**Background**

We run security and parking services at airports and build our own field equipment. Night patrols walk kilometres of open car park to log number plates and empty bays. We need a wheeled outdoor robot that patrols the aisles by itself, reads plates and bays with cameras on both sides, and reports over the mobile network. It works among drivers, children and luggage trolleys.

**Goals**

- Patrol for 4 hours on a charge at walking pace, with a top speed of at least 8 km/h.
- Read plates 2 to 6 m away, with lenses at least 1.3 m up to see over bonnets.
- Climb 15% ramps, and park on them without power.
- Keep every wheel on the ground when one stands 40 mm above its neighbour.
- Turn round in one sweep in a 4.5 m aisle.
- Let one person change the battery with no tool but a key, and push a dead robot away.

**Constraints**

- At most 1.4 m long, 0.95 m wide and 1.8 m high; at most 150 kg.
- At least 100 mm of ground clearance, standing.
- 48 V system, rated 900 W; IP44.
- Near people it creeps at 0.1 m/s. Anyone it then touches in its path must not meet a rigid part before it stops. Stopping must not depend on software.
- A 100 N push at camera height must neither damage it nor lift a wheel.
- It carries our standard satellite survey antenna as its highest point: 5/8-11 thread, TNC socket, 148 mm across.
- 60 robots a year. This is a premium product: reliability comes before price, but tooling must suit the volume.
- The maker is a small vehicle and equipment builder with machining, sheet work, welding, coating, additive manufacture and electronics assembly. Moulders, foundries, forges, gear cutters, and rubber and cable firms are within reach.

# The design

## What the ramps and humps ask

I size the drive at the 150 kg limit, 1,472 N. A 15% ramp takes 218 N, and rolling (2%) 29 N. On 180 mm tyre radius that is 247 × 0.18 = 44.5 N m at the axle. Holding takes 218 × 0.18 = 39 N m. A wheel carries up to 391 N at rest, and I allow three times that on a hump, 1.2 kN. Forks, links and half shafts are still to be worked out for it, with fatigue.

## Choosing the layout

| Choice | Taken | Alternative | Why it loses |
|---|---|---|---|
| Turning | Steered front wheels | Skid steering | Scrub is 0.7 × 1,472 N × 0.27 m = 278 N m. Over a 0.55 m track that asks 91 N m a side, twice the whole ramp torque. |
| Drive | One motor, differential | Two hub motors | Each wheel needs its own drive and a 20 N m brake. On a motor shaft behind 22:1, one 4 N m brake holds both rear wheels. |
| Front axle | Beam rocking on its middle | Beam fixed in roll | Both axles hinge only about a cross axis, so 40 mm under one wheel would lift another. |
| Cameras | Four fixed | One on a turning head | It must swing between both rows of bays, and adds a sealed moving joint. |
| Body | Folded sheet, printed corners | Moulded shells | Large moulds don't pay at 60 a year. |

The wheelbase is 540 mm and the track 550 mm. The battery sits low between the axles and fills an opening in the 4 mm deck. Foam closes the gap round it and keeps road spray from the electronics.

## Driving, and standing still

A 700 W motor gives 2.23 N m at 3,000 rpm. Two spur stages, 18:84 and 17:80, make 22:1. At 94% efficiency the axle gets 2.23 × 22 × 0.94 = 46 N m, against the 44.5 needed, and 92 N m at peak. Wheel speed is 137 rpm, or 9.3 km/h.

The differential is rated 120 N m. At peak the final mesh carries 92 / 0.06 = 1.5 kN. On 18 mm of module 1.5 teeth that is about 190 MPa in bending (form factor 0.30), against a fatigue limit of about 430 MPa for case-hardened 16MnCr5, and 950 MPa on the flanks against 1,500.

The brake holds 4 × 22 = 88 N m. A lever under the lid releases it through a sheathed wire, so a dead robot can be pushed.

## Keeping four wheels down

Each axle swings on two tube links from a keel under the frame. Wheel travel is 25 mm each way. Coil-over dampers stand at 0.7 of the link's length, with 12.4 N/mm springs at the rear and 17.3 at the front.

The front beam rocks 5° each way on a greased 15 mm pin: 550 × sin 5° = 48 mm between its wheels. Two rubber buffers limit bump and roll together, so the tyres stay off arches and deck.

## Steering in the aisle

A 140 W servo with an 80:1 reducer pulls two tie rods. Twisting both tyres on the spot takes about 2 × 0.7 × 391 N × 0.04 m = 22 N m, against 30 rated and 60 peak. At full lock the knuckles turn about 29° inside and 21° outside. The rear axle's middle then runs on a radius near 1.2 m, and the outer front corner sweeps 1.84 m.

## Touching people gently

Rubber contact edges cover both bumpers and the fronts of the corner wings. Those at the bumpers give 25 mm, those at the wings 18 mm. A two-channel safety relay reads them without firmware, and either channel cuts the drive and sets the brake.

From 0.1 m/s, 50 ms of delay takes 5 mm, switching 3 mm and the skid about 2 mm: 10 mm in all on the level. Down a dry 15% ramp I estimate 14 mm, close to the 18 mm that the wings' edges give. The rear edge leads the lid's visor by at least 16 mm.

## Holding the cameras up

The mast is a 50 × 3 mm aluminium tube. Steel legs from the frame take its load, so the thin housing only covers it. A 100 N push at the lenses, 616 mm above the welded foot, gives 100 × 616 / 4,912 mm³ = 13 MPa, against about 105 beside its weld. A diagonal push bends the support's 38 × 4 mm feet more: 16 N m / 101 mm³ = 158 MPa, against 235.

One window faces the right-hand bays and one the left. Two more look forward and back, each turned 24° to the right, so the right gets more views of each plate. Seven cables run up inside, through a 24 mm bore at the top.

## Pieces, materials and processes

| Pieces | Material | Process | What it asks of the shape |
|---|---|---|---|
| Frame, links, axle tubes | S235 tube | Sawn, welded, coated | Deck holes drilled in one jig after welding |
| Ballast and its seats | S235 flat bar | Sawn, drilled, coated | Seats 20 mm wide, so that the axle flanges' screws pass |
| Forks, cradle, steering plate | S355 plate | Laser, folding | Pivot bores reamed after welding |
| End and side panels | DC01, 1.5 mm | Turret press or laser, folding | Ribs stiffen the end panels |
| Compartment, lid, housing | 5052, 2 and 3 mm | Laser, folding, welding | Sloped rims carry the seals |
| Gear case halves | 6061 | Milling | Seats and dowel holes cut from the joint face in one set-up |
| Gears, countershaft | 16MnCr5 | Hobbing, hardening | Bores and journals ground |
| Half shafts, stub axles | 42CrMo4 | Turning | Steps locate the bearings |
| Kingpins, beam pin, hubs | C45 | Turning | Hardened shanks on the pins |
| Wings, mast covers, head | PA12 | Powder printing | Metal limiters take the main screws' preload |
| Hatch, pedestal and cap seals | Foam | Laser | Hard stops set the squeeze |

Bought: wheels, dampers, motor, servo, differential, bearings, battery, contact edges, cameras, lidar, sonars, computer and power electronics.

## Power, air and cables

The pack holds 48 V × 20 Ah = 960 Wh. Nine hundred watts draws 19 A, through a 40 A fuse and a 50 A switch. Two 80 mm fans blow in through hooded filters in the nose, and the air leaves under the visor. Cables pass the deck through sealed entry plates and reach the axles in slack loops.

## Building and servicing it

The frame is welded, drilled and coated. Both axles are built on the bench, the rear one with its ballast, and hung on their pivots and dampers. Then come end panels, contact edges, the loaded deck, housing, compartment, side panels, mast, head and wheels.

Under the keyed lid, two thumb screws and two plugs free the 10.5 kg battery, which lifts out by its two grips. Two screwed hatches in the nose reach the converter and drives without disturbing the lidar.

## Verdict against the brief

The model that follows still lacks the changes asked for under ramps and touch; each of them holds up its release.

- **Size:** met, 1,227 × 846 × 1,621 mm over contact edges and antenna.
- **Mass:** met on an estimate of 130 kg with the ballast, which leaves 20 kg for front brakes and added edges; to be weighed.
- **Speed:** met, 9.3 km/h.
- **15% ramps:** climbing met, as the peak torque is twice what is needed. The rated torque has only 3% in hand at 150 kg, on guessed losses, so the motor's heat on a long climb is to be tested. Parking met on dry ground but missed on slippery ground: the brake holds 2.2 times what is needed, but acts on the rear tyres alone. Nose down they carry about 43% of the weight, so they need friction of 0.148 / 0.43 = 0.34, and through the differential the tyre with less grip limits both. It shouldn't park that way on slippery ground. The front wheels must have spring-applied brakes too, which the safety relay sets and the hand release frees: with all four held, 0.15 is enough. Room for them beside the knuckles is still to be found, and their coils drain the battery.
- **Uneven ground:** met, 48 mm.
- **Clearance:** met, 111 mm under the gear case. With the front axle fully in bump, the front bumper drops to about 96 mm.
- **Turning:** met, 3.7 m.
- **Touch:** met straight ahead by calculation on dry ground; to be tested. Missed down a slippery 15% ramp: stopping within the wings' 18 mm takes friction of at least 0.199 / 0.43 = 0.46, so it needs the front brakes too. The rear edge reaches past both sides of the body; one that ended 24 mm sooner would leave the outer 16 mm of each rear corner bare. Missed in reverse, where the backs of the wings are rigid and have no contact edge, and along the bare flanks in a bend. Contact edges must also cover the wings' backs and the flanks. Along the flanks they must stand as far out as the wings, because a front tyre at full lock swings over 50 mm out past the body; how they pass the wheels has to be worked out. Close behind, the sonars miss the outer parts of the lane, which only the contact edge guards, so it always reverses at 0.1 m/s.
- **Stopping without software:** met on touch, by the hard-wired relay.
- **Creeping near people:** not shown. Software alone holds the 0.1 m/s; where it must start to slow from 9.3 km/h has to be worked out, and the buyer must still be asked whether the relay has to watch the speed.
- **100 N push:** stress met in the mast's tube and the support's feet. Pushed in the worst direction, sideways and forward, a rear wheel would lift without ballast at about 107 N, an estimate for 120 kg on stiff springs, and the springs' lean could use up that small margin. So a steel slab is bolted under each tube of the rear axle. Together they bring 10 kg, which adds 98 N to the roughly 580 N on the rear wheels. That should raise the limit to 107 × 678 / 580 = 125 N and leaves the springs as they are. How much of it their lean takes is to be tested.
- **Lens height and antenna:** met, 1,488 mm; the antenna stands highest.
- **Reading plates:** to be tested, above all on the left. The lenses' focal length isn't set yet and has to be worked out for 6 m.
- **48 V, 900 W:** met in the supply path.
- **4 hours:** to be tested. Keeping 20% in reserve leaves 960 × 0.8 / 4 = 192 W on average, which is tight, and the front brakes' coils must fit in it as well.
- **IP44:** to be tested.
- **Battery change:** no tool but the key is needed. One grip alone, 64 mm behind the pack's middle, would tilt it as it lifts, so a second stands as far ahead, for a level lift with both hands. The plugs sit between the bar and the front grip. The pack's weight and the foam's drag take about 103 + 60 = 163 N; to be tested.
- **Pushing:** straight ahead on the level, rolling takes 29 N; the drag of gears and motor isn't shown and is to be measured. On a 15% ramp the freed robot pulls with 189 N, so how one person holds it must be settled. Steering a dead robot means turning the servo through its 80:1 reducer; to be tested.
- **Price:** not costed.

Two details need care in the shop. The damper eyes have 0.4 mm of play between their lugs until the bolts draw it up, and cut sheet edges need breaking by hand.

design.py (build123d, millimetres) builds the pieces and their assembly, and ends with product, the parts list, where each made piece names the folder of its shop programs. Its other words: bodies: what moves as one, the first standing still; joins: how the copies of a body hold; joints: a tree, each at 0 in the pose drawn; stops: copies that meet at the end of a range; loops: pins that close a linkage; couples: gears, screws, belts and cables; rolls: how it runs on the floor; springs: their two ends; cables: drawn only; order: each copy with the way it comes from, and how far; show: about six seconds of the product at work; along: threaded on before the wire is fixed; bends: pressed aside as the other moves; yearly: how many are made in a year; spec: the ratings, loads, sizes and flows of such a product; drives: what moves each axis; unit: two parts of one bought reducer or screw; tolerances: datums, sizes and fits that matter, by piece. Part 1 of 6:

FILE: design.py
"""Car-park patrol robot: folded-sheet body and camera mast on a sprung chassis with front steering and rear drive.

+x is the robot's right, +y is forward; the origin lies on the floor under the middle of the rear axle.
Body panels are dimensioned from that datum, all other pieces from their own.
"""

import math
from collections import defaultdict

from build123d import *


UP, DOWN, RIGHT, LEFT, FORE, AFT = (0, 0, 1), (0, 0, -1), (1, 0, 0), (-1, 0, 0), (0, 1, 0), (0, -1, 0)
SIDES = (1, -1)  # right, left
CLEAR = {3: 3.4, 4: 4.5, 5: 5.5, 6: 6.6, 8: 9, 10: 11}  # ISO 273 clearance holes
PITCH = {3: 0.5, 4: 0.7, 5: 0.8, 6: 1, 8: 1.25, 10: 1.5, 12: 1.75}  # ISO 261
CLINCH_HOLE, STUD_HOLE = {5: 6.4}, 5
STANDOFF_HOLE = {3: 4.2, 5: 7.1}
KEYS = {3: (1.8, 1.4), 5: (3, 2.3), 6: (3.5, 2.8)}  # DIN 6885: depth in the shaft, depth in the hub
BEARINGS = {6002: (15, 20.4, 32, 9), 6004: (20, 27, 42, 12), 6005: (25, 32, 47, 12), 6204: (20, 28.6, 47, 14)}  # bore, inner ring, outside, width
PANEL_THREAD, SMALL_THREAD, PANEL_PITCH, PANEL_PLAY = 22, 16, 1.5, 0.4  # barrels of panel fittings; 22 is the IEC 60947-5-1 hole
GROMMET_HOLE, SMALL_GROMMET_HOLE, GROMMET_LIP, MEMBRANE_T, GLAND_THREAD = 40, 12, 2, 1.5, 12
BOOT_ROOMS, BOOT_WALL, SOFT_GRIP = (26, 41), 2.5, 1.2  # behind sockets and switches; how far rubber is drawn into what it grips
BONDED_SEAL_T, RING_DEPTH = 1, 0.75  # an O-ring's groove is this share of its cord deep
SLIP, FLOAT = 0.02, 0.15  # play of a ring that slides onto its shaft; end play of a gear shaft, each way

# Wheels
WHEEL_R, TYRE_W, WHEELBASE, TRACK = 180, 100, 540, 550
RIM_SEAT_R, RIM_LIP_R, RIM_HALF, TREAD_BLOCKS = 101.6, 113, 38, 36
SPOKE_PAIRS, SPOKE_W, SPOKES_APART = 4, 11, 26
RIM_FACE, TRIM_T = RIM_HALF + 4, 2.5
HUB_FACE, HUB_END, HUB_FLANGE_D, HUB_FLANGE_T, SPIGOT_D, STUD_CIRCLE, RIM_DISC = 290, 299, 124, 8, 56, 100, 12
AXLE_D, AXLE_THREAD, AXLE_TIP, AXLE_WASHER_T = 20, 12, 322, 5

# Frame, of square tube
TUBE, TUBE_WALL, BEAM, BEAM_WALL = 30, 2, 40, 3
DECK_Z, DECK_T = 416, 4
FRAME_TOP = DECK_Z - DECK_T
FRAME_LOW = FRAME_TOP - TUBE
RAIL_X, MIDDLE_Y, CROSS_Y, CROSS_HALF, KEEL_HALF = 100, 280, -150, 290, 135
RAIL_Y = CROSS_Y + TUBE / 2
RIVET_NUT_D, RIVET_NUT_L, VENT_D = 9, 14, 4
DECK_HOLE = 7  # ISO 273 coarse, over rivet nuts whose holes are drilled in one jig once the frame is welded
DECK_SCREW_X, DECK_SCREW_YS, BAR_Y, SUPPORT_YS = 190, (30, 640), 200, (350, 550)
BELLY_SCREW_X, BELLY_YS, BELLY_T, BELLY_LINE = 15, (110, 380), 2, [(130, 148), (50, 148), (33, 165)]
TRAY_HALF, TRAY_YS, TRAY_T, TRAY_HIGH = 83, (92, 318), 2, 50
BATTERY_HALF, BATTERY_YS, BAR_T = 78, (97, 313), 4
PAD, PAD_GAP, PAD_PITCH = (140, 20, 6), 4, 98  # foam under the battery, squeezed by a third
COLLAR_T, COLLAR_SQUEEZE, BATTERY_PLAY, BATTERY_CORNER = 8, 1, 2, 8  # soft foam round the battery, which drags with about 60 N

# Suspension
REAR_ARM, FRONT_ARM, TRAVEL = 220, 200, 25
PIVOT_YS = (REAR_ARM, WHEELBASE - FRONT_ARM)
LINK_NOSE, SLEEVE_D, SLEEVE_L, BUSH_D, BUSH_L, BUSH_PRESS = 18, 24, 36, 20, 40, 0.04
CHEEK_T, CHEEK_OVER, CHEEK_HIGH, CHEEK_GAP = 4, 18, 52, BUSH_L + 0.6  # room for coat and weld pull, which the bolt takes up
TRAY_Z = WHEEL_R + CHEEK_HIGH / 2
LUG_T, LUG_W, LUG_LAP, LUG_REACH = 3, 26, 15, 18
DAMPER_SHARE = 0.7  # where the damper stands along its link
DAMPER_YS = (REAR_ARM * (1 - DAMPER_SHARE), PIVOT_YS[1] + FRONT_ARM * DAMPER_SHARE)
DAMPER_ZS = (WHEEL_R + TUBE / 2 + LUG_REACH, FRAME_LOW - LUG_REACH)
DAMPER_L, DAMPER_STROKE, EYE_D, EYE_W = DAMPER_ZS[1] - DAMPER_ZS[0], TRAVEL * DAMPER_SHARE, 18, 29.6
SPRING_Z, SPRING_L, SPRING_FREE, SPRING_D, SPRING_WIRE = 22, 90, 109, 45, 5
REAR_COILS, FRONT_COILS = 8, 5.75  # 12.4 and 17.3 N/mm: 236 and 329 N carry the body at its ride height
ROLL, ROLL_SLEEVE_D, ROLL_SLEEVE_L, BUSH_FLANGE = 5, 25, 45, (24, 2)  # the front beam rocks on its middle: one wheel rises 48 mm over the other
CRADLE_T, CRADLE_BEND, CRADLE_HALF, CRADLE_TOP, CRADLE_NOTCH, CRADLE_EYE = 5, 7.5, 122, 21, (70, 11), 30
CRADLE_GAP = ROLL_SLEEVE_L + 2 * BUSH_FLANGE[1] + 0.6
CRADLE_OUT = CRADLE_GAP / 2 + CRADLE_T
CRADLE_FLOOR = BEAM / 2 / math.cos(math.radians(ROLL)) + CRADLE_HALF * math.tan(math.radians(ROLL))
PIN_HEAD_D, PIN_HEAD_T, PIN_SCREW_X, GREASE_WAY, NIPPLE_L = 40, 6, 15, 3, 5.5
BUFFER_X, BUFFER_GAP, BUFFER_H = RAIL_X + TUBE, 18, 18  # when bump and roll come together, the buffers keep the tyres off arch and deck
BUFFER_Z = WHEEL_R + BEAM / 2 + BUFFER_GAP + BUFFER_H

# Rear drive
FAST_MODULE, MOTOR_TEETH, COUNTER_TEETH = 1.25, 18, 84
SLOW_MODULE, SHAFT_TEETH, FINAL_TEETH, BACKLASH = 1.5, 17, 80, 0.08
RATIO = COUNTER_TEETH / MOTOR_TEETH * FINAL_TEETH / SHAFT_TEETH
LIGHTENING, COUNTER_HUB = (58, 20), (26, 3)  # of the counter gear: circle and size of its holes, diameter and length of its hub
COUNTER_AT = (0, SLOW_MODULE * (SHAFT_TEETH + FINAL_TEETH) / 2)
MOTOR_AT = (-FAST_MODULE * (MOTOR_TEETH + COUNTER_TEETH) / 2, COUNTER_AT[1])
CASE_OUTLINE = [(-40, -69), (40, -69), (73, -36), (73, 100), (36, 137), (-88, 137), (-119, 106), (-119, 45), (-68, -41)]
CASE_ROOM = [((0, 0), 64), (COUNTER_AT, 57), (MOTOR_AT, 42)]
CASE_SCREWS = [(35, -62), (65, 70), (33, 129), (-84, 128), (-110, 50), (-35, -62)]
CASE_DOWELS, BREATHER_AT = [(65, -32), (-110, 100)], (-32, 108)
OIL_PLUGS = [(0, -54), (-80, 67)]  # drain; filler and level: 0.9 l of SAE 80W-90 reach the pinion's teeth, the slow mesh and the countershaft's bearings
OIL_THREAD, OIL_PITCH, OIL_PLUG_L, BREATHER_L = 10, 1, 7, 10  # M10x1, for DIN 908 plugs and the breather
CASE_HIGH, CASE_DEEP, CASE_CORNER, GASKET_T, CASE_THREAD, DOWEL_D, DOWEL_DEEP = 52, 36, 12, 0.5, 15, 5, 9
CASE_IN, CASE_OUT = CASE_DEEP + GASKET_T / 2, CASE_HIGH + GASKET_T / 2
DOWEL_SLOT_L, DOWEL_SLOT_W = 7, DOWEL_D + 0.06  # the first dowel locates the cover; the second only clocks it, in a slot that points at the first
DOWEL_SLOT_PLANE = Plane(CASE_DOWELS[1], Vector(CASE_DOWELS[1]) - Vector(CASE_DOWELS[0]), UP)
RELIEF_D, RELIEF_DEEP, PILOT_D, PILOT_L, JOURNAL_PRESS, SEAT_PRESS = 26, 2, 40, 3.5, 0.012, 0.02
MOTOR_D, MOTOR_L, BRAKE_D, BRAKE_L, ENCODER_L, MOTOR_CIRCLE, MOTOR_SHAFT, MOTOR_THREAD = 104, 110, 74, 32, 20, 88, 10, 11
RELEASE_Z, RELEASE_T, RELEASE_SEAT, RELEASE_ARM, RELEASE_STOP, RELEASE_TURN = MOTOR_L + 18, 5, 68, 62, 44, 12  # the brake's hand release
PINION_X, PINION_W, COUNTER_X, COUNTER_W, SHAFT_TEETH_X, SHAFT_TEETH_W = 21, 14, 22, 12, -10, 22
FINAL_X, FINAL_W, CAGE_D, CAGE_HALF, CAGE_FLANGE, CAGE_CIRCLE, CAGE_SCREWS = -8, 18, 60, 20, 6, 72, 6
FLANGE_D, FLANGE_T, SEAL_D, SEAL_W = 82, 10, 35, 7
FLANGE_SCREWS = [(a * 19, b * 28) for a in SIDES for b in SIDES]
FLANGE_DOWELS, FLANGE_DOWEL_D, FLANGE_DOWEL_DEEP = [(s * 33, 0) for s in SIDES], 8, 10
TUBE_SPIGOT_D, TUBE_SPIGOT_L = BEAM - 2 * BEAM_WALL - 0.2, 4
CUP_X, CUP_D, CUP_END, WHEEL_BEARING_X, CLIP_T, CLIP_GROOVE_D, CLIP_GROOVE_W, HUB_SPACER_L = 236, 56, 263, 244, 1.75, 49.5, 1.85, 7  # DIN 472 groove
REAR_HUB_X = WHEEL_BEARING_X + BEARINGS[6204][3] + HUB_SPACER_L
SHAFT_X, SHAFT_D, DRIVE_END_D, DRIVE_FLATS, DRIVE_FLATS_L, SEAL_LAND = 8, 25, 16, 12, 30, (48.5, 60)
JOURNAL_END = REAR_HUB_X - 1
HUB_SEAT_D, HUB_KEY_X, HUB_KEY_L, COUNTER_KEY_X, COUNTER_KEY_L, PINION_KEY_L = 18, 281, 28, 26.5, 14, 12
BALLAST, BALLAST_X, BALLAST_SEAT, BALLAST_SINK, BALLAST_SCREWS = (118, 150, 35), 152, (20, 10), (15, 9), [(s * 40, 0) for s in SIDES]  # with seats and screws, 5 kg under each axle tube

# Steering
KINGPIN_X, KINGPIN_D, KINGPIN_PLAY, KINGPIN_PILOT, KINGPIN_THREAD_L, KINGPIN_FLATS, KINGPIN_FLATS_L = 220, 15, 0.04, 12, 18, 12, 10
BEAM_HALF, FORK_T, FORK_GAP, FORK_W, FORK_BEND = 176, 6, 70, 40, 9
KNUCKLE_W, KNUCKLE_OUT, KNUCKLE_ZS, KING_BUSH_D, KING_BUSH_L, THRUST_T = 36, 38, (-34, 26), 19, 15, 9
NIPPLE_Z = sum(KNUCKLE_ZS) / 2  # between the bushes
STUB_IN, STUB_COLLAR, STUB_PIN_X, STUB_PRESS, FRONT_SPACER_L = 19, 3, 29, 0.03, 14
FRONT_BEARING_X = KINGPIN_X + KNUCKLE_OUT + STUB_COLLAR
STEER_Y, STEER_RANGE, STEER_STOP, STEER_RATIO = 482, 30, 32, 80
ARM_PIN, KNUCKLE_PIN, ARM_Z, ARM_T, ARM_END_R, ARM_ROOT_R = (16, -70), (-26, -95), 152, 8, 12, 16  # Ackermann within 0.3 degrees
STEER_PLATE_T, STEER_PLATE_HALF, STEER_PLATE_YS, STEER_CIRCLE, STEER_SHAFT = 6, 62, (-37, 72), 70, 14
STEER_Z = WHEEL_R + BEAM / 2 + STEER_PLATE_T
STEER_HUB_D, STEER_HUB_L, STEER_KEY_L, SENSOR_EAR, PEG_D, PEG_REACH = 26, 38, 25, 29, 16, 42
STEER_RUN_OUT = (15, 6)  # for the reamer, at the hub's welded end: diameter and length
ANGLE_RING_D, ANGLE_GAP, STEER_PILOT = 32, 1, PILOT_D + 0.1
BALL_W, WASHER_M8, ROD_END_L, ROD_END_THREAD, TIE_ROD_D, TIE_ROD_IN, TIE_ROD_THREAD = 12, 1.6, 36, 16, 12, 13, 24
TIE_Z = ARM_Z - WASHER_M8 - BALL_W / 2
TIE_L = math.dist((ARM_PIN[0], STEER_Y + ARM_PIN[1]), (KINGPIN_X + KNUCKLE_PIN[0], WHEELBASE + KNUCKLE_PIN[1]))

# Lower body
STEEL_T, ALU_T = 1.5, 2
BODY_HALF, END_HALF, END_Y, END_LOW, END_KNEE, END_BROW = 332, 302, -232, 165, 363, (-215, 396)
END_TOP_Y, END_RETURN_Y, END_FOOT_Y, END_SCREW_X, END_SCREW_YS = -199, -166, -190, 170, (-178, -205)
RIB_ZS, RIB_L, RIB_W, RIB_H, RIB_CORNER, RIB_GAP = (190, 219, 248, 277, 306), 550, 10, 4, 3, (-85, 135)
FITTING_Z, REAR_SONAR_XS, MAIN_SWITCH_X, CHARGE_X, BUTTON_X, LAMP_X, FRONT_SONAR_X = 316, (-52, -20), 32, 94, 56, 266, 60
SKIRT_Z, CHAMFER_Z, CHAMFER_X, LEDGE_X, END_FLANGE = 196, 398, 308, 247, 29
LEDGE_Z = DECK_Z + STEEL_T
ARCH_Z, ARCH_R, LIP_W = 378, 60, 14
LIP_SLIM, LIP_TAPER_ZS = 4, (300, 340)  # over and behind the tyre the lip is cut back
REAR_ARCH, FRONT_ARCH = (-194, -120, 134, 268), (318, 401, 655, 765)
SHOULDER_X, SHOULDER_W = 279.5, 32.5
SHOULDER_OUTLINE = [(-206, LEDGE_Z), (772, LEDGE_Z), (772, 444), (724, 508), (-160, 508), (-206, 446)]
SHOULDER_SCREWS, SONARS, SONAR_D = [(-174, 440), *((-104 + 156 * k, 494) for k in range(4))], [(-84, 466), (664, 466)], PANEL_THREAD + PANEL_PLAY
SONAR_GLANDS = [(600, SONARS[0][1]), SONARS[1]]  # each flank sonar's lead leaves the housing by a gland of its own
LEDGE_SCREW_X, LEDGE_SCREW_YS = 262, (-100, 150, 420, 660)
STRAP_X, STRAP_XS, STRAP_Z, STRAP_HIGH, STRAP_PITCH, STRAP_T = 291, (281, 327), 265, 120, 80, 2
BUMPER_T, BUMPER_H, EDGE_DEEP, BUMPER_BACK = 3, 25, 35, -200
BUMPER_ENDS = [(332, -219.5), (300, -275)]  # rear and front, each drawn as if at the rear
BUMPER_KNEES = [(212, -247), (200, -350)]  # the front one bows out ahead of the wings
BUMPER_WINDOW = (RAIL_X - TUBE / 2 - 6, -330, -240)
EDGE_CABLE_D, EDGE_CABLE_Z = 8, END_LOW - 14
WING_OUTLINE = [(BODY_HALF, 736), (386, 736), (397, 840), (411, 855), (365, 907), (305, 855), (305, 793), (BODY_HALF, 793)]
WING_TOP, WING_T, WING_SENSOR_AT, WING_SENSOR_TURN, WING_SENSOR_SCREW = 372, 20, (372, 866), -48, 27
WING_SCREW_YS, WING_CABLE_Y, WING_CABLE_D, WING_ROOT = (751, 779), 765, 15, 14
WING_ACCESS_D, WING_PLUG_L, LIMITER_FLANGE = 11, 4.5, (12, 1)  # a driver reaches the wing's screws through plugged holes
WING_EDGE_DEEP, WING_EDGE_H, WING_EDGE_X, WING_CORNER = 25, WING_T, 376, 10  # a contact edge forms the front of each wing
WING_PLATE, WING_PLATE_T, WING_PLATE_BEND, WING_PLATE_X = [(788, 330), (788, 362), (772, 394)], 6, 9, 240  # its front edge
WING_Z, WING_EDGE_Z = WING_TOP - WING_T / 2, WING_TOP - WING_T + WING_EDGE_H / 2
DECK_HALF, DECK_Y = 300, -197

# Compartment and lid
BOX_HALF, BOX_YS, VISOR_Y, VISOR_ZS = 240, (-190, 321), -256, (543, 570)
BOX_FOOT, BOX_RIM, BOX_SCREW_X, BOX_SCREW_YS = 30, 22, 222, (-115, 80, 240)
FACE_HALF, FACE_ZS, HANDLE_X, HANDLE_Z, HANDLE_SPAN, REAR_CAMERA_AT = 228, (418, 539), 190, 468, 64, (-138, 434)
LID_T, LID_TOP, LID_FLAT, LID_EDGE_Z, LID_YS = 3, 658, 198, 612.5, (-257, 319)
LOCK_X, LOCK_YS, LOOP_X, LOOP_AHEAD, LOOP_SPAN = 157, (-41, 157), 186, 14, 54
SEAL_STRIP, SEAL_GAP = (12, 5), 3.4  # a soft hollow seal, squeezed by 32% with 40 N a metre; its hollow is left out
LOCK_L, LOCK_FLATS, CAM_T, CAM_REACH, CAM_RAMP, KEEPER_X, KEEPER_HIGH, KEEPER_ROOT = 48, 14, 4, 34, (6, 2.5), 180, 14, 25
WIDE_WASHER_T = 1  # a wide M4 washer covers the square hole of each cam
LOCK_HEAD_D, LOCK_RING = 24, (18, 1.5)  # an O-ring under each lock's head: bore and cord
SEAL_IN, GUTTER_Y, GUTTER_BEND = 6, 303, 4
LID_SLOPE = math.atan2(LID_TOP - LID_EDGE_Z, BOX_HALF - LID_FLAT)
BOX_TOP = LID_EDGE_Z - (LID_T + SEAL_GAP) / math.cos(LID_SLOPE)  # the walls' rims slope as the lid does, with the seal between
OUTLET_SLOTS, OUTLET_MAT = (44, 6, 10, 36), (370, 56, 5)  # under the visor: length, width, pitch, count
HINGE_AT, HINGE_YS, HINGE_L, LID_OPEN = (-247, 611), (-160, 220), 30, 90
STAY_FOOT, STAY_HEAD, STAY_OFFSET, STAY_T = (200, 468), (-100, 640), 12, 8
STAY_EYE, LID_RIB_HALF, LID_RIB_HIGH = 24, 192, 18
STAY_Y = BOX_YS[0] + ALU_T + STAY_T + STAY_OFFSET
STAY_L = math.dist(STAY_FOOT, STAY_HEAD)
STAY_STROKE = math.dist(STAY_FOOT, (HINGE_AT[0] - STAY_HEAD[1] + HINGE_AT[1], HINGE_AT[1] + STAY_HEAD[0] - HINGE_AT[0])) - STAY_L

# Front housing
HOUSE_HALF, HOUSE_FLAT, HOUSE_KNEE, HOUSE_TOP, HOUSE_Y, HOUSE_RIM = 245, 137, 648, 741, 323, 13
NOSE_LINE = [(752, DECK_Z), (752, 530), (710, 636), (710, HOUSE_TOP)]
HOUSE_FOOT, HOUSE_SCREW_X, HOUSE_SCREW_YS, HARNESS_X, HARNESS_Z = 30, 227, (370, 660), 195, 545
SERVICE_HALF, SERVICE_ZS = 165, (470, 636)
RED_AT, RED_TOP, RED_FOOT, RED_HIGH, RED_DEEP, RED_SCREW = (490, 562), 124, 62, 88, 16, 30
SIDE_CAMERA_AT = (632, 614)
NOSE_Y, NOSE_KNEE = NOSE_LINE[1]
NOSE_LEAN = math.atan2(NOSE_Y - NOSE_LINE[2][0], NOSE_LINE[2][1] - NOSE_KNEE)
HATCH_X, HATCH, NOSE_COVER = 140, (60, 438, 84), (88, 420, 104)  # one each side of the lidar: its middle; half width, lower edge, reach up the slope
HATCH_FOAM, HATCH_GAP, HATCH_SCREW_X, HATCH_SCREW_ZS, HATCH_SCREW_REACH = 3, 2, 74, (429, 514), 94  # standoffs stop the covers at this gap
COVER_Y = NOSE_Y + HATCH_GAP + ALU_T
FAN_Z, FAN_SIZE, FAN_DEEP, FAN_SCREW, INLET, HOOD_HALF, HOOD_DEEP, INLET_MAT = 482, 80, 25, 35.75, (58, 76), 46, 40, (63, 84, 8)
LIDAR_Y, LIDAR_Z, LIDAR_CIRCLE, LIDAR_CABLE_Z = 800, 523, 64, 485
SHELF_T, SHELF_HALF, SHELF_LOW, SHELF_SCREW_X, SHELF_SCREW_Z, SHELF_DOWEL_Z, GLAND_ROOM = 3, 48, 464, 32, 503, 476, 28
LIDAR_POST_T, LIDAR_POST_BEND, LIDAR_POST_TOP, LIDAR_POST_TOE, LIDAR_POST_SCREW_Y = 5, 7.5, 524, 672, 684

# Pedestal, mast and head
MAST_Y, PEDESTAL_TOP, PEDESTAL_LID, PEDESTAL_T, PEDESTAL_STEP = 444, 862, 12, 3, 2
PEDESTAL_FOAM, PEDESTAL_GAP, PEDESTAL_SEAL_W = 3, 2, 4  # the pillars set the squeeze of the gasket at a third
PILLAR_SEAT = 2
PILLAR_L = PEDESTAL_TOP - PEDESTAL_LID + PILLAR_SEAT - HOUSE_TOP
PEDESTAL_HIGH = PEDESTAL_TOP - PEDESTAL_LID - HOUSE_TOP - PEDESTAL_GAP
PEDESTAL_SIDE = [(103, -118), (125, -96), (125, 98), (82, 141)]
PEDESTAL_BOLTS, PEDESTAL_SINK = [(a * 88, b * 78) for a in SIDES for b in SIDES], (16, 8)
PILLAR_D, PILLAR_WALL = 16, 3
SUPPORT_X, SUPPORT_FOOT_T, SUPPORT_FOOT_HALF, SUPPORT_TOP_T, SUPPORT_TOP_HALF, SUPPORT_HOLE = 58, 4, 116, 8, 102, 110
MAST_D, MAST_WALL, MAST_FLANGE_D, MAST_FLANGE_T, MAST_CIRCLE, MAST_BORE = 50, 3, 110, 10, 90, 40
PLUG_L, PLUG_BORE, PLUG_CIRCLE, MAST_SEAT, LIMITER_D, DOWEL_L = 20, 24, 34, 2, 9, 16
MAST_TOP, MAST_SPLIT, WAIST_R, COVER_T, COVER_BORE, FLUTES = 1428, 1150, 28.5, 3, MAST_D + 0.35, 12  # cover in two lengths
FOOT_ROWS = [(0, 68, 4), (55, 57, 3.5), (115, 45, 2.5), (195, 34, 1), (245, 30, 0), (MAST_SPLIT - PEDESTAL_TOP, WAIST_R, 0)]  # height, radius, flute depth
FLARE_ROWS = [(0, WAIST_R, 0), (50, WAIST_R, 0), (100, WAIST_R, 0), (140, 31, 0.5), (176, 38, 1.5), (210, 48, 2.5), (244, 59, 3.5), (MAST_TOP - MAST_SPLIT, 70, 4)]
HEAD_SIDE = [(-109, -119), (-33, -119), (107, -56)]
HEAD_OUTLINE = HEAD_SIDE + [(x, -y) for x, y in HEAD_SIDE[::-1]]
HEAD_BASE_T, HEAD_INSET, HEAD_HIGH, HEAD_TAPER, HEAD_CORNER, HEAD_WALL, HEAD_FLOOR = 14, 8, 95, 8, 10, 4, 3
HEAD_Z = MAST_TOP + HEAD_BASE_T
HEAD_DOWEL_HOLE = DOWEL_D + 0.2  # the first dowel locates the head; the second only clocks it, in a slot that points at the first
CAP_OVER, CAP_RIM, CAP_HIGH, CAP_TOP_T, CAP_FOAM, CAP_GASKET_T, CAP_WASHER_T = 28, 6, 16, 4, 4, 2.7, 0.8
CAP_Z = HEAD_Z + HEAD_HIGH + CAP_GASKET_T
CAP_SCREWS, CAP_SINK = [(x, s * y) for x, y in ((-92, 100), (80, 58)) for s in SIDES], 4
CAP_HOLE = 4.8  # ISO 273 coarse, as cap and shell are both printed
WINDOW_TOP, WINDOW_FOOT, WINDOW_HIGH, WINDOW_Z, WINDOW_ALONG, GLASS_T, WINDOW_LEDGE = 96, 82, 69, 46, 56, 2, 3
LAMPS, LAMP_LENS_D, CAMERA_LENS_D = [(a * 22, b * 20) for a in SIDES for b in SIDES], 20, 22
COVER_GLASS_D = 28
HOLDER_W, HOLDER_FRONT, HOLDER_BACK, LAMP_BOARD_Z, HOLDER_FOOT, HOLDER_SCREWS = 92, -4.5, -14, -17, (36, 5), (40, 29)
LAMP_BOARD, LAMP_PLUGS, CAMERA_SCREW, CAMERA_EAR, BOARD_T = (66, 62), [(-8, 25), (8, 25)], 26, 3, 1.6
ANTENNA_STUD, ANTENNA_PLUG_AT, PUCK_AT = 15.875, (-40, -20), (90, 30)  # 5/8-11 UNC survey thread
ANTENNA_RING = (30, 2)  # an O-ring in the cap under each antenna: bore and cord
TNC_THREAD, TNC_PITCH, TNC_ZS, TNC_PLUG_D, TNC_HOLE = 11.1, 0.907, (-20, 5, 12), 16, 22  # TNC, 7/16-28: the plug's tail, the socket's mouth, the plug's rim

# Electrics
CONTROL_HALF, CONTROL_YS, CONTROL_HIGH, CONTROL_WAY_X, CONTROL_WAY_Z = 205, (370, 530), 90, -130, 62
CONTROL_SCREWS, CONTROL_GROMMETS = [(s * 187, y) for s in SIDES for y in (388, 512)], [(s * 48, 404) for s in SIDES]
BOARD_AT, BOARD_SIZE, BOARD_HOLES, BOARD_LIFT = (-132, 452), (92, 136), [(a * 41, b * 63) for a in SIDES for b in SIDES], 8
BOARD_COLUMNS = (
    ("safety relay", "mirror contact", "precharge", "push buttons", "angle sensor", "computer", "drives", "battery"),
    ("brake", "rear lamps", "contactor", "front lamps", "warning lamps", "fans", "head lamps", "supply"),
)
BOARD_PLUGS = {name: (x, 14 * (k - (len(names) - 1) / 2)) for names, x in zip(BOARD_COLUMNS, (-36, 36)) for k, name in enumerate(names)}
SONAR_PLUGS = {"rear sonars": (-2, -60), "front sonars": (-2, -50), "left sonars": (-17, -60), "right sonars": (-17, -50)}
BOARD_PLUGS.update(SONAR_PLUGS)
PLATE_HALF, PLATE_YS, PLATE_T, MOUNT_H, SOCKET_DEEP = 192, (-160, 86), 3, 15, 4
MOUNTS = [(x, y) for x in (-180, 0, 180) for y in (-125, 74)]
UNITS = {  # centre, size, the tapped holes underneath, and the keyed sockets: their side and their number
    "Traction controller": ((114, 478), (120, 88, 50), [(a * 45, b * 32) for a in SIDES for b in SIDES], -1, 6),
    "Steering driver": ((12, 484), (60, 76, 35), [(20, 28), (-20, -28)], -1, 4),
    "Contactor": ((-54, 500), (50, 48, 60), [(17, 14), (-17, -14)], -1, 0),
    "Precharge unit": ((-54, 452), (54, 30, 28), [(18, 0), (-18, 0)], -1, 0),
    "Fuse block": ((-160, 248), (54, 30, 28), [(18, 0), (-18, 0)], -1, 0),
    "Safety relay": ((-162, 196), (88, 56, 45), [(28, 0), (-28, 0)], -1, 8),
    "Converter 12 V": ((0, 640), (120, 56, 32), [(45, 0), (-45, 0)], -1, 4),
    "Computer": ((-98, -103), (140, 110, 58), [(a * 54, b * 42) for a in SIDES for b in SIDES], 1, 5),
    "Network switch": ((86, -80), (204, 64, 36), [(80, 0), (-80, 0)], 1, 15),
    "Router": ((128, 50), (82, 64, 28), [(28, 0), (-28, 0)], -1, 3),
    "Satellite receiver": ((52, 50), (56, 64, 26), [(0, 20), (0, -20)], -1, 3),
    "Converter 5 V": ((-16, 40), (66, 44, 26), [(22, 0), (-22, 0)], -1, 2),
    "Fuse strip": ((-92, 34), (76, 32, 26), [(28, 0), (-28, 0)], -1, 5),
    "Inertial unit": ((-154, 38), (36, 40, 20), [(10, 12), (-10, -12)], -1, 1),
}
IN_CONTROL_BOX = ("Traction controller", "Steering driver", "Contactor", "Precharge unit")
ON_DECK = ("Converter 12 V", "Fuse block", "Safety relay")
ON_PLATE = ("Computer", "Network switch", "Router", "Satellite receiver", "Converter 5 V", "Fuse strip", "Inertial unit")
TERMINALS = {"Contactor": (-11, 11), "Fuse block": (18, -18, 0), "Precharge unit": (-18, 18, 0)}  # in, out, and branch or coil
LEVER_AT, LEVER_HOLES, LEVER_PIVOT, LEVER_CRANK, LEVER_L, LEVER_TURN, BOWDEN_Y = (190, 215), [(0, 20), (0, -20)], (-6, 24), 11, 90, 120, 125  # lets the brake go, from under the lid; it stays past centre
BATTERY_PLUG = (66, 33, 26)  # the plug's side, its middle ahead of the pack's, and its height
BATTERY_DATA = (-50, 33, 14)  # the management board's CAN socket: its place on the pack, and its height
LANE_X, LANE_Z, REAR_RISER_Y, FRONT_RISER_Y = 150, 360, 130, 610
DECK_GROMMETS = [(s * LANE_X, y) for y in (REAR_RISER_Y, FRONT_RISER_Y) for s in SIDES] + CONTROL_GROMMETS
CABLE_RINGS, CABLE_RING_T, CABLE_RING_ROOM, CABLE_RING_WALL, CABLE_RING_TOP = [(s * LANE_X, y) for y in (20, 310, 670) for s in SIDES], 10, (40, 54), 6, 20


# ---------------------------------------------------------------- features

FROM_BASE = (Align.CENTER, Align.CENTER, Align.MIN)


def spot(point=(0, 0, 0), way=UP, x=None):
    """A place whose z points that way."""
    return Location(Plane(point, x or (FORE if abs(way[0]) > 0.9 else RIGHT), way))


def ring(d, count, start=0.0):
    return [(d / 2 * math.cos(a), d / 2 * math.sin(a)) for a in (math.radians(start + 360 * k / count) for k in range(count))]


def level(points, z):
    return [(x, y, z) for x, y in points]


def across(points, x):
    return [(x, y, z) for y, z in points]


def both_sides(half):
    """A section that is symmetric about x = 0, from its right half."""
    return [*half, *((-x, z) for x, z in half[::-1])]


def grown(outline, by):
    """A counter-clockwise polygon with its edges moved outward: by one amount, or by one for each edge."""
    points = [Vector(p) for p in outline]
    amounts = by if isinstance(by, list) else [by] * len(points)
    ways = [(b - a).normalized() for a, b in zip(points, points[1:] + points[:1])]
    corners = [p + (ways[k - 1] * amounts[k] - ways[k] * amounts[k - 1]) / ways[k - 1].cross(ways[k]).Z for k, p in enumerate(points)]
    return [(p.X, p.Y) for p in corners]


def shape(outline, r=0.0, plane=Plane.XY):
    """Sketch of a polygon with rounded corners."""
    turn = sum(a[0] * b[1] - a[1] * b[0] for a, b in zip(outline, [*outline[1:], outline[0]]))
    with BuildSketch(plane) as sketch:
        Polygon(*(outline if turn > 0 else outline[::-1]), align=None)
        if r:
            fillet(sketch.vertices(), r)
    return sketch.sketch


def rectangle(x0, x1, y0, y1):
    return [(x0, y0), (x1, y0), (x1, y1), (x0, y1)]


def block(x0, x1, y0, y1, z0, z1, r=0.0, mode=Mode.ADD):
    extrude(shape(rectangle(x0, x1, y0, y1), r, Plane.XY.offset(z0)), z1 - z0, mode=mode)


def boss(points, way, d, length, mode=Mode.ADD):
    with Locations(*(spot(p, way) for p in points)):
        Cylinder(d / 2, length, align=FROM_BASE, mode=mode)


def drill(points, way, d, depth):
    boss(points, way, d, depth, Mode.SUBTRACT)


def blind_thread(points, way, d, depth):
    """A tapped hole, with its core drilled three pitches deeper."""
    drill(points, way, d, depth)
    drill(points, way, round(d - PITCH[d], 1), depth + 3 * PITCH[d])


def spin(outline, r=0.0, mode=Mode.ADD):
    """Revolves an outline of (radius, z) about z."""
    revolve(shape(outline, r, Plane.XZ), Axis.Z, mode=mode)


def turned(start, outside, bore=(), edge=0.5):
    """A turned body. outside and bore are steps of (diameter, z where it ends); outer edges get a lead-in chamfer."""
    def wall(steps):
        return [(d / 2, z) for (d, end), begin in zip(steps, [start, *(z for _, z in steps)]) for z in (begin, end)]

    corners = [Vector(p) for p in wall(outside) + wall(bore or [(0, outside[-1][1])])[::-1]]
    outline = []
    for a, p, b in zip(corners[-1:] + corners, corners, corners[1:] + corners[:1]):
        broken = edge and p.X > 0 and (p - a).cross(b - p).Z > 0 and min((p - a).length, (b - p).length) > 2.1 * edge
        outline += [p + (q - p).normalized() * edge for q in (a, b)] if broken else [p]
    spin([(p.X, p.Y) for p in outline])


def thread_end(d, start, end):
    """Steps of a thread on a shaft's end, with its relief at the shoulder."""
    return [(round(d - 1.6 * PITCH[d], 1), start + 3), (d, end)]


def ring_groove(size, at, way):
    """The groove of an O-ring in a face: it is squeezed by a quarter and fills four fifths."""
    bore, cord = size
    with BuildSketch(Plane(at, z_dir=way)) as sketch:
        Circle(bore / 2 + 1.35 * cord)
        Circle(bore / 2, mode=Mode.SUBTRACT)
    extrude(sketch.sketch, RING_DEPTH * cord, mode=Mode.SUBTRACT)


def hexagon(flats, z0, z1, mode=Mode.ADD):
    with BuildSketch(Plane.XY.offset(z0)) as sketch:
        RegularPolygon(flats / 2, 6, major_radius=False)
    extrude(sketch.sketch, z1 - z0, mode=mode)


def slots(plane, points, length, width, depth, turn=0):
    with BuildSketch(plane) as sketch:
        with Locations(*points):
            SlotOverall(length, width, rotation=turn)
    extrude(sketch.sketch, depth, both=True, mode=Mode.SUBTRACT)


def keyseat(shaft_d, key, z, length):
    """DIN 6885 seat in a shaft along z, facing +x."""
    slots(Plane.YZ.offset(shaft_d / 2), [(0, z)], length, key, KEYS[key][0], 90)


def keyway(bore_d, key, z0, z1):
    block(0, bore_d / 2 + KEYS[key][1], -key / 2, key / 2, z0, z1, mode=Mode.SUBTRACT)


def square_tube(length, size=TUBE, wall=TUBE_WALL):
    with BuildSketch() as section:
        RectangleRounded(size, size, wall + 1)
        RectangleRounded(size - 2 * wall, size - 2 * wall, 1, mode=Mode.SUBTRACT)
    extrude(section.sketch, length)


def bent(plane, line, t, r=None):
    """Section of a sheet: one face follows the line, the metal lies to its left, and bends have the inside radius r."""
    points, r = [Vector(p) for p in line], r or t
    ways = [(b - a).normalized() for a, b in zip(points, points[1:])]
    lefts = [Vector(-w.Y, w.X) for w in ways]
    with BuildSketch(plane) as section:
        with BuildLine():
            for depth in (0, t):
                here = points[0] + lefts[0] * depth
                for k, corner in enumerate(points[1:-1]):
                    turn = math.atan2(ways[k].cross(ways[k + 1]).Z, ways[k].dot(ways[k + 1]))
                    back = (r + t if turn > 0 else r) * math.tan(abs(turn) / 2)
                    begin, end = corner - ways[k] * back + lefts[k] * depth, corner + ways[k + 1] * back + lefts[k + 1] * depth
                    if (begin - here).length > 1e-6:
                        Line(here, begin)
                    TangentArc(begin, end, tangent=ways[k])
                    here = end
                Line(here, points[-1] + lefts[-1] * depth)
            for k in (0, -1):
                Line(points[k], points[k] + lefts[k] * t)
        make_face()
    return section.sketch


def folded(plane, outline, t, flanges, gap=0.3):
    """A panel with flanges. Its outer face lies on the plane; flanges maps an edge to the (outward, up) corners of that flange."""
    backs = [2 * t * math.tan(math.atan2(*flanges[k][0][::-1]) / 2) if k in flanges else 0 for k in range(len(outline))]
    flat = grown(outline, [-b for b in backs])
    extrude(shape(flat, plane=plane), t)
    for k, corners in flanges.items():
        a, b = (plane.from_local_coords(flat[i % len(flat)]) for i in (k, k + 1))
        way = (b - a).normalized()
        first, last = (gap * (i % len(flat) in flanges) for i in (k - 1, k + 1))
        outward = way.cross(plane.z_dir)
        section = Plane(b - way * last + outward * backs[k], outward, -way)
        extrude(bent(section, [(-backs[k], 0), (0, 0), *corners], t), (b - a).length - first - last, dir=-way)


def belt_line(circles):
    """Where a taut line round these circles, counter-clockwise, meets and leaves each of them."""
    normals = []
    for (a, ra), (b, rb) in zip(circles, circles[1:] + circles[:1]):
        turn = math.atan2(b[1] - a[1], b[0] - a[0]) - math.acos((ra - rb) / math.dist(a, b))
        normals.append(Vector(math.cos(turn), math.sin(turn)))
    return [(Vector(c) + normals[k - 1] * r, Vector(c) + normals[k] * r) for k, (c, r) in enumerate(circles)]


def hull(circles, plane=Plane.XY):
    touch = belt_line(circles)
    with BuildSketch(plane) as sketch:
        with BuildLine():
            for k, (meets, leaves) in enumerate(touch):
                run = Line(touch[k - 1][1], meets)
                TangentArc(meets, leaves, tangent=run % 1)
        make_face()
    return sketch.sketch


def cut_teeth(module, teeth, z0, z1):
    """Cuts the gaps of a 20 degree involute gear, with a tooth on +x."""
    pitch = module * teeth / 2
    base, root, tip = pitch * math.cos(math.radians(20)), pitch - 1.25 * module, pitch + module + 0.1
    low = max(base, root)

    def flank(r, side, at=None):
        roll = [math.tan(a) - a for a in (math.acos(base / (at or r)), math.radians(20))]
        turn = math.pi / teeth + side * ((math.pi * module / 4 + BACKLASH / 2) / pitch + roll[0] - roll[1])
        return r * math.cos(turn), r * math.sin(turn)

    with BuildSketch() as gap:
        with BuildLine():
            for side in SIDES:
                ThreePointArc(*(flank(r, side) for r in (low, pitch, tip)))
                if low > root:
                    Line(flank(root, side, low), flank(low, side))
            Line(flank(root, 1, low), flank(root, -1, low))
            Polyline(flank(tip, 1), ring(2 * tip + module, 1, 180 / teeth)[0], flank(tip, -1))
        make_face()
    with BuildSketch(Plane.XY.offset(z0)) as gaps:
        with PolarLocations(0, teeth):
            add(gap.sketch)
    extrude(gaps.sketch, z1 - z0, mode=Mode.SUBTRACT)


def gear_d(module, teeth):
    return module * (teeth + 2)


def unit_holes(names):
    return [(x + a, y + b) for (x, y), _, holes, _, _ in (UNITS[n] for n in names) for a, b in holes]


def unit_sockets(name):
    """The middle of each socket's mouth, from the middle of the unit's underside. More than seven stand in two rows."""
    _, (wide, long, high), _, side, count = UNITS[name]
    stagger = 7 if count > 7 else 0
    return [(0.9 * wide * ((k + 0.5) / count - 0.5), side * (long / 2 + SOCKET_DEEP), high / 2 + stagger * (-1) ** k) for k in range(count)]


def far(y):
    """The same place at the other end of the body."""
    return 2 * MIDDLE_Y - y


RAIL_NUT_YS = sorted((*DECK_SCREW_YS, BAR_Y, *SUPPORT_YS))
DECK_SCREWS = [(s * x, y) for s in SIDES for x, ys in ((DECK_SCREW_X, (CROSS_Y, MIDDLE_Y, far(CROSS_Y))), (RAIL_X, DECK_SCREW_YS)) for y in ys]
BOX_SCREWS = [(s * BOX_SCREW_X, y) for s in SIDES for y in BOX_SCREW_YS]
HOUSE_SCREWS = [(s * HOUSE_SCREW_X, y) for s in SIDES for y in HOUSE_SCREW_YS]
MAST_SCREWS, PLUG_SCREWS = ring(MAST_CIRCLE, 4, 45), ring(PLUG_CIRCLE, 4)
MAST_DOWELS, PLUG_DOWELS = ring(MAST_CIRCLE, 2), ring(PLUG_CIRCLE, 2, 45)
MOTOR_SCREWS = [(MOTOR_AT[0] + x, MOTOR_AT[1] + y) for x, y in ring(MOTOR_CIRCLE, 4, 45)]
LEVER_SCREWS = [(LEVER_AT[0] + x, LEVER_AT[1] + y) for x, y in LEVER_HOLES]
STRAP_STUDS = [(a * STRAP_X, STRAP_Z + b * STRAP_PITCH / 2) for a in SIDES for b in SIDES]
FAN_SCREWS = [(a * FAN_SCREW, b * FAN_SCREW, 0) for a in SIDES for b in SIDES]
SHELF_SCREWS, SHELF_DOWELS = ([(s * SHELF_SCREW_X, NOSE_Y, z) for s in SIDES] for z in (SHELF_SCREW_Z, SHELF_DOWEL_Z))
LIDAR_POST_SCREWS, LIDAR_CABLE_AT = [(s * SHELF_SCREW_X, LIDAR_POST_SCREW_Y) for s in SIDES], (0, NOSE_Y, LIDAR_CABLE_Z)
REAR_FACE = Plane((0, END_Y, 0), RIGHT, AFT)
BROW = Plane((0, (END_Y + END_BROW[0]) / 2, (END_KNEE + END_BROW[1]) / 2), RIGHT, (0, END_KNEE - END_BROW[1], END_BROW[0] - END_Y))
END_LINE = [(END_RETURN_Y, FRAME_TOP), (END_TOP_Y, FRAME_TOP), END_BROW, (END_Y, END_KNEE), (END_Y, END_LOW), (END_FOOT_Y, END_LOW)]
REAR_HOLES = [((x, FITTING_Z), PANEL_THREAD + PANEL_PLAY) for x in (*REAR_SONAR_XS, MAIN_SWITCH_X, CHARGE_X)]
LAMP_HOLES = [(s * LAMP_X, SMALL_THREAD + PANEL_PLAY) for s in SIDES]
REAR_BROW_HOLES = [(0, PANEL_THREAD + PANEL_PLAY), *((s * BUTTON_X, SMALL_THREAD + PANEL_PLAY) for s in SIDES), *LAMP_HOLES]
FRONT_HOLES = [((s * FRONT_SONAR_X, FITTING_Z), SONAR_D) for s in SIDES]
FRONT_RIB_GAP = (-FRONT_SONAR_X - 40, FRONT_SONAR_X + 40)
HOUSE_SECTION = both_sides([(HOUSE_HALF, DECK_Z), (HOUSE_HALF, HOUSE_KNEE), (HOUSE_FLAT, HOUSE_TOP)])
BUMPER_LINES = [both_sides(half) for half in zip(BUMPER_ENDS, BUMPER_KNEES)]
VISOR_UNDERSIDE = Plane((0, (VISOR_Y + BOX_YS[0]) / 2, sum(VISOR_ZS) / 2), RIGHT, (0, VISOR_ZS[0] - VISOR_ZS[1], VISOR_Y - BOX_YS[0]))
NOSE_SLOPE = Plane((0, NOSE_Y, NOSE_KNEE), LEFT, (0, math.cos(NOSE_LEAN), math.sin(NOSE_LEAN)))
HATCHES = [Pos(s * HATCH_X, 0) for s in SIDES]

HATCH_SCREWS = [spot((s * HATCH_SCREW_X, NOSE_Y, z), FORE) for z in HATCH_SCREW_ZS for s in SIDES] + [Location(NOSE_SLOPE) * Pos(s * HATCH_SCREW_X, HATCH_SCREW_REACH) for s in SIDES]
WINDOW = both_sides([(WINDOW_FOOT / 2, -WINDOW_HIGH / 2), (WINDOW_TOP / 2, WINDOW_HIGH / 2)])
PANE = Pos(0, 0, WINDOW_Z) * Pos(0, -WINDOW_Z * math.tan(math.radians(HEAD_TAPER)), 0) * Rot(90 + HEAD_TAPER, 0, 0)  # a window's middle, from the foot of its facet


def facet(edge, along=None):
    """The foot of a head facet: x runs along it, y into the head. A negative distance counts from its far end."""
    a, b = (Vector(HEAD_OUTLINE[k % len(HEAD_OUTLINE)]) for k in (edge, edge + 1))
    way = (b - a).normalized()
    return Location(Plane((a + b) / 2 if along is None else (a if along > 0 else b) + way * along, way, UP))


FACETS = [facet(1, WINDOW_ALONG), facet(2), facet(3, -WINDOW_ALONG), facet(5)]
HOLDER_SPOTS = [f * Pos(s * HOLDER_SCREWS[0], HOLDER_SCREWS[1]) for f in FACETS for s in SIDES]
HOLDER_HOLES = [(p.position.X, p.position.Y) for p in HOLDER_SPOTS]
WING_SENSOR = Pos(*WING_SENSOR_AT, WING_TOP - WING_T) * Rot(0, 0, WING_SENSOR_TURN)


def rim_line(inset):
    """The section that the lid's seal lies on, from so far up the walls' rims."""
    top = LID_TOP - LID_T - SEAL_GAP
    start = (BOX_HALF - inset * math.cos(LID_SLOPE), BOX_TOP + inset * math.sin(LID_SLOPE))
    return both_sides([start, (BOX_HALF - (top - BOX_TOP) / math.tan(LID_SLOPE), top)])


def peg_place():
    """Where a stop peg touches the steering arm's edge, with the arm turned to its stop."""
    (_, a), (b, _) = belt_line(ARM_CIRCLES)[2], belt_line(ARM_CIRCLES)[0]
    way = (a - b).normalized()
    p = (b + way * PEG_REACH + Vector(-way.Y, way.X) * (PEG_D / 2)).rotate(Axis.Z, STEER_STOP)
    return p.X, p.Y


ARM_CIRCLES = [((0, 0), ARM_ROOT_R), ((-ARM_PIN[0], ARM_PIN[1]), ARM_END_R), (ARM_PIN, ARM_END_R)]
PEGS = both_sides([peg_place()])


# ---------------------------------------------------------------- frame


def frame_tube(length, nuts=(), vent=False):
    """Frame tube along z, with holes for rivet nuts in its +x wall."""
    with BuildPart() as tube:
        square_tube(length)
        if nuts:
            drill([(TUBE / 2, 0, z) for z in nuts], LEFT, RIVET_NUT_D, TUBE_WALL)
        if vent:
            drill([(TUBE / 2, 0, length / 2)], LEFT, VENT_D, TUBE_WALL)
    return tube.part


def make_rail():
    return frame_tube(far(RAIL_Y) - RAIL_Y, [y - RAIL_Y for y in RAIL_NUT_YS])


def make_cross_tube():
    return frame_tube(2 * CROSS_HALF, [CROSS_HALF + s * DECK_SCREW_X for s in SIDES])


def make_outrigger():
    return frame_tube(CROSS_HALF - RAIL_X - TUBE / 2, [DECK_SCREW_X - RAIL_X - TUBE / 2])


def make_keel():
    return frame_tube(2 * KEEL_HALF, [KEEL_HALF + s * BELLY_SCREW_X for s in SIDES])


def make_post():
    return frame_tube(FRAME_LOW - WHEEL_R - TUBE / 2, vent=True)


def make_hanger():
    return frame_tube(FRAME_LOW - END_LOW, vent=True)


def make_buffer_post():
    return frame_tube(FRAME_TOP - 4 - BUFFER_Z)


def make_bumper_arm():
    return frame_tube(RAIL_Y + 6 - BUMPER_KNEES[1][1] - BUMPER_T)


def make_pivot_cheek():
    """Slides over the keel and carries the pivots of a rear and a front link."""
    reach, window = MIDDLE_Y - PIVOT_YS[0], TUBE / 2 + 0.2
    with BuildPart() as cheek:
        block(-reach - CHEEK_OVER, reach + CHEEK_OVER, -CHEEK_HIGH / 2, CHEEK_HIGH / 2, 0, CHEEK_T, 6)
        block(-window, window, -window, window, 0, CHEEK_T, 3, Mode.SUBTRACT)
        drill([(s * reach, 0, 0) for s in SIDES], UP, 10.3, CHEEK_T)
    return cheek.part


def make_damper_lug():
    with BuildPart() as lug:
        block(-LUG_W / 2, LUG_W / 2, -LUG_REACH - LUG_LAP, 0, 0, LUG_T)
        boss([(0, 0, 0)], UP, LUG_W, LUG_T)
        drill([(0, 0, 0)], UP, 8.3, LUG_T)
    return lug.part


def make_battery_tray():
    half = (TRAY_YS[1] - TRAY_YS[0]) / 2
    with BuildPart() as tray:
        folded(Plane.XY, rectangle(-TRAY_HALF, TRAY_HALF, -half, half), TRAY_T, {k: [(0, TRAY_HIGH)] for k in range(4)})
        drill([(0, s * half / 2, 0) for s in SIDES], UP, 60, TRAY_T)
    return tray.part


def make_battery_bar():
    with BuildPart() as bar:
        block(-RAIL_X - 16, RAIL_X + 16, -15, 15, 0, BAR_T, 6)
        drill([(s * RAIL_X, 0, 0) for s in SIDES], UP, CLEAR[6], BAR_T)
    return bar.part


def make_battery_pad():
    long, wide, thick = PAD
    with BuildPart() as pad:
        block(-long / 2, long / 2, -wide / 2, wide / 2, 0, thick)
    return pad.part


def make_battery_collar():
    """Sticks under the deck and on the rails, and wipes on the battery: it keeps the road's spray out."""
    half, inside = RAIL_X - TUBE / 2, BATTERY_HALF - COLLAR_SQUEEZE
    with BuildPart() as collar:
        block(-half, half, TRAY_YS[0] - COLLAR_T, TRAY_YS[1] + COLLAR_T, 0, COLLAR_T)
        block(-inside, inside, BATTERY_YS[0] + COLLAR_SQUEEZE, BATTERY_YS[1] - COLLAR_SQUEEZE, 0, COLLAR_T, BATTERY_CORNER - COLLAR_SQUEEZE, Mode.SUBTRACT)
    return collar.part


def make_cable_ring():
    """Hangs from the deck by its edge y = 0, and carries the harness."""
    half, low = CABLE_RING_ROOM[0] / 2, -CABLE_RING_TOP - CABLE_RING_ROOM[1]
    with BuildPart() as loop:
        block(-half - CABLE_RING_WALL, half + CABLE_RING_WALL, low - CABLE_RING_WALL, 0, 0, CABLE_RING_T, CABLE_RING_WALL)
        block(-half, half, low, -CABLE_RING_TOP, 0, CABLE_RING_T, 8, Mode.SUBTRACT)
        drill([(0, 0, CABLE_RING_T / 2)], AFT, 2.8, CABLE_RING_TOP)
    return loop.part


def make_belly_plate():
    with BuildPart() as plate:
        extrude(bent(Plane.XZ.offset(-BELLY_YS[0]), both_sides(BELLY_LINE), BELLY_T), BELLY_YS[1] - BELLY_YS[0], dir=FORE)
        drill([(s * BELLY_SCREW_X, MIDDLE_Y, BELLY_LINE[-1][1]) for s in SIDES], DOWN, CLEAR[6], BELLY_T)
    return plate.part


def make_deck():
    with BuildPart() as deck:
        block(-DECK_HALF, DECK_HALF, DECK_Y, far(DECK_Y), 0, DECK_T, 4)
        extrude(shape(grown(rectangle(-BATTERY_HALF, BATTERY_HALF, *BATTERY_YS), BATTERY_PLAY), BATTERY_CORNER + BATTERY_PLAY), DECK_T, mode=Mode.SUBTRACT)  # the battery lifts out here
        for d, points in (
            (DECK_HOLE, DECK_SCREWS + [(s * RAIL_X, y) for s in SIDES for y in (BAR_Y, *SUPPORT_YS)]),
            (CLEAR[5], BOX_SCREWS + HOUSE_SCREWS + LIDAR_POST_SCREWS + [(s * LEDGE_SCREW_X, y) for s in SIDES for y in LEDGE_SCREW_YS]),
            (CLEAR[5], [(s * END_SCREW_X, y) for s in SIDES for y in (END_SCREW_YS[0], far(END_SCREW_YS[0]))]),
            (CLEAR[4], MOUNTS + CABLE_RINGS + LEVER_SCREWS + unit_holes(ON_DECK + IN_CONTROL_BOX)),
            (CLINCH_HOLE[5], CONTROL_SCREWS),
            (GROMMET_HOLE, DECK_GROMMETS),
            (SMALL_GROMMET_HOLE, [(LEVER_AT[0], BOWDEN_Y)]),
        ):
            drill(level(points, 0), UP, d, DECK_T)
    return deck.part


# ---------------------------------------------------------------- suspension


def link(reach):
    """Runs along z from the face that it is welded to; the pivot sleeve crosses its far end."""
    with BuildPart() as tube:
        square_tube(reach + LINK_NOSE)
        drill([(0, -TUBE / 2, reach)], FORE, SLEEVE_D, TUBE)
    return tube.part


def make_rear_link():
    return link(REAR_ARM - BEAM / 2)


def make_front_link():
    return link(FRONT_ARM - CRADLE_OUT)


def make_link_sleeve():
    with BuildPart() as sleeve:
        turned(-SLEEVE_L / 2, [(SLEEVE_D - 0.2, SLEEVE_L / 2)], [(BUSH_D - BUSH_PRESS, SLEEVE_L / 2)])
    return sleeve.part


def make_cradle():
    """A channel across the front links, round the beam's pivot y. The ends of its floor stop the beam."""
    low, (notch, sill) = -CRADLE_FLOOR - CRADLE_T, CRADLE_NOTCH
    walls = [(0, y, 0) for y in (-CRADLE_OUT, CRADLE_GAP / 2)]
    with BuildPart() as cradle:
        extrude(bent(Plane.YZ, [(-CRADLE_OUT, CRADLE_TOP), (-CRADLE_OUT, low), (CRADLE_OUT, low), (CRADLE_OUT, CRADLE_TOP)], CRADLE_T, CRADLE_BEND), CRADLE_HALF, both=True)
        extrude(shape(rectangle(-notch, notch, sill, 2 * CRADLE_TOP), 4, Plane.XZ), CRADLE_OUT, both=True, mode=Mode.SUBTRACT)  # the steering plate rocks here
        boss(walls, FORE, CRADLE_EYE, CRADLE_T)
        drill(walls, FORE, KINGPIN_D, CRADLE_T)
        drill([(s * PIN_SCREW_X, CRADLE_OUT, 0) for s in SIDES], AFT, 5, CRADLE_T)
    return cradle.part


def make_beam_sleeve():
    with BuildPart() as sleeve:
        turned(-ROLL_SLEEVE_L / 2, [(ROLL_SLEEVE_D - 0.2, ROLL_SLEEVE_L / 2)], [(KING_BUSH_D, ROLL_SLEEVE_L / 2)])
    return sleeve.part


def make_beam_pin():
    """Its head bears on z = 0. Grease comes out between the two bushes."""
    with BuildPart() as pivot:
        turned(-2 * CRADLE_OUT - 1, [(KINGPIN_D - KINGPIN_PLAY, 0), (PIN_HEAD_D, PIN_HEAD_T)])
        drill([(s * PIN_SCREW_X, 0, 0) for s in SIDES], UP, CLEAR[5], PIN_HEAD_T)
        drill([(0, 0, PIN_HEAD_T)], DOWN, 6, NIPPLE_L + 2)
        drill([(0, 0, PIN_HEAD_T)], DOWN, 6 - PITCH[6], PIN_HEAD_T + CRADLE_OUT + GREASE_WAY)
        drill([(0, 0, -CRADLE_OUT)], RIGHT, GREASE_WAY, KINGPIN_D)
    return pivot.part


def coil():
    """The room that a spring's coils take, as fitted."""
    with BuildPart() as spring:
        turned(0, [(SPRING_D, SPRING_L)], [(SPRING_D - 2 * SPRING_WIRE, SPRING_L)], 0)
    return spring.part


def make_rear_spring():
    return coil()


def make_front_spring():
    return coil()


# ---------------------------------------------------------------- rear drive
# Pieces on the axles have z along the axle, which the gear case, countershaft and half shaft measure from the robot's middle; x points forward.


def dowel_slot(stock=0.0):
    """Sketch of the gear cover's slot, less that stock on its wall."""
    with BuildSketch(DOWEL_SLOT_PLANE) as sketch:
        SlotOverall(DOWEL_SLOT_L - 2 * stock, DOWEL_SLOT_W - 2 * stock)
    return sketch.sketch
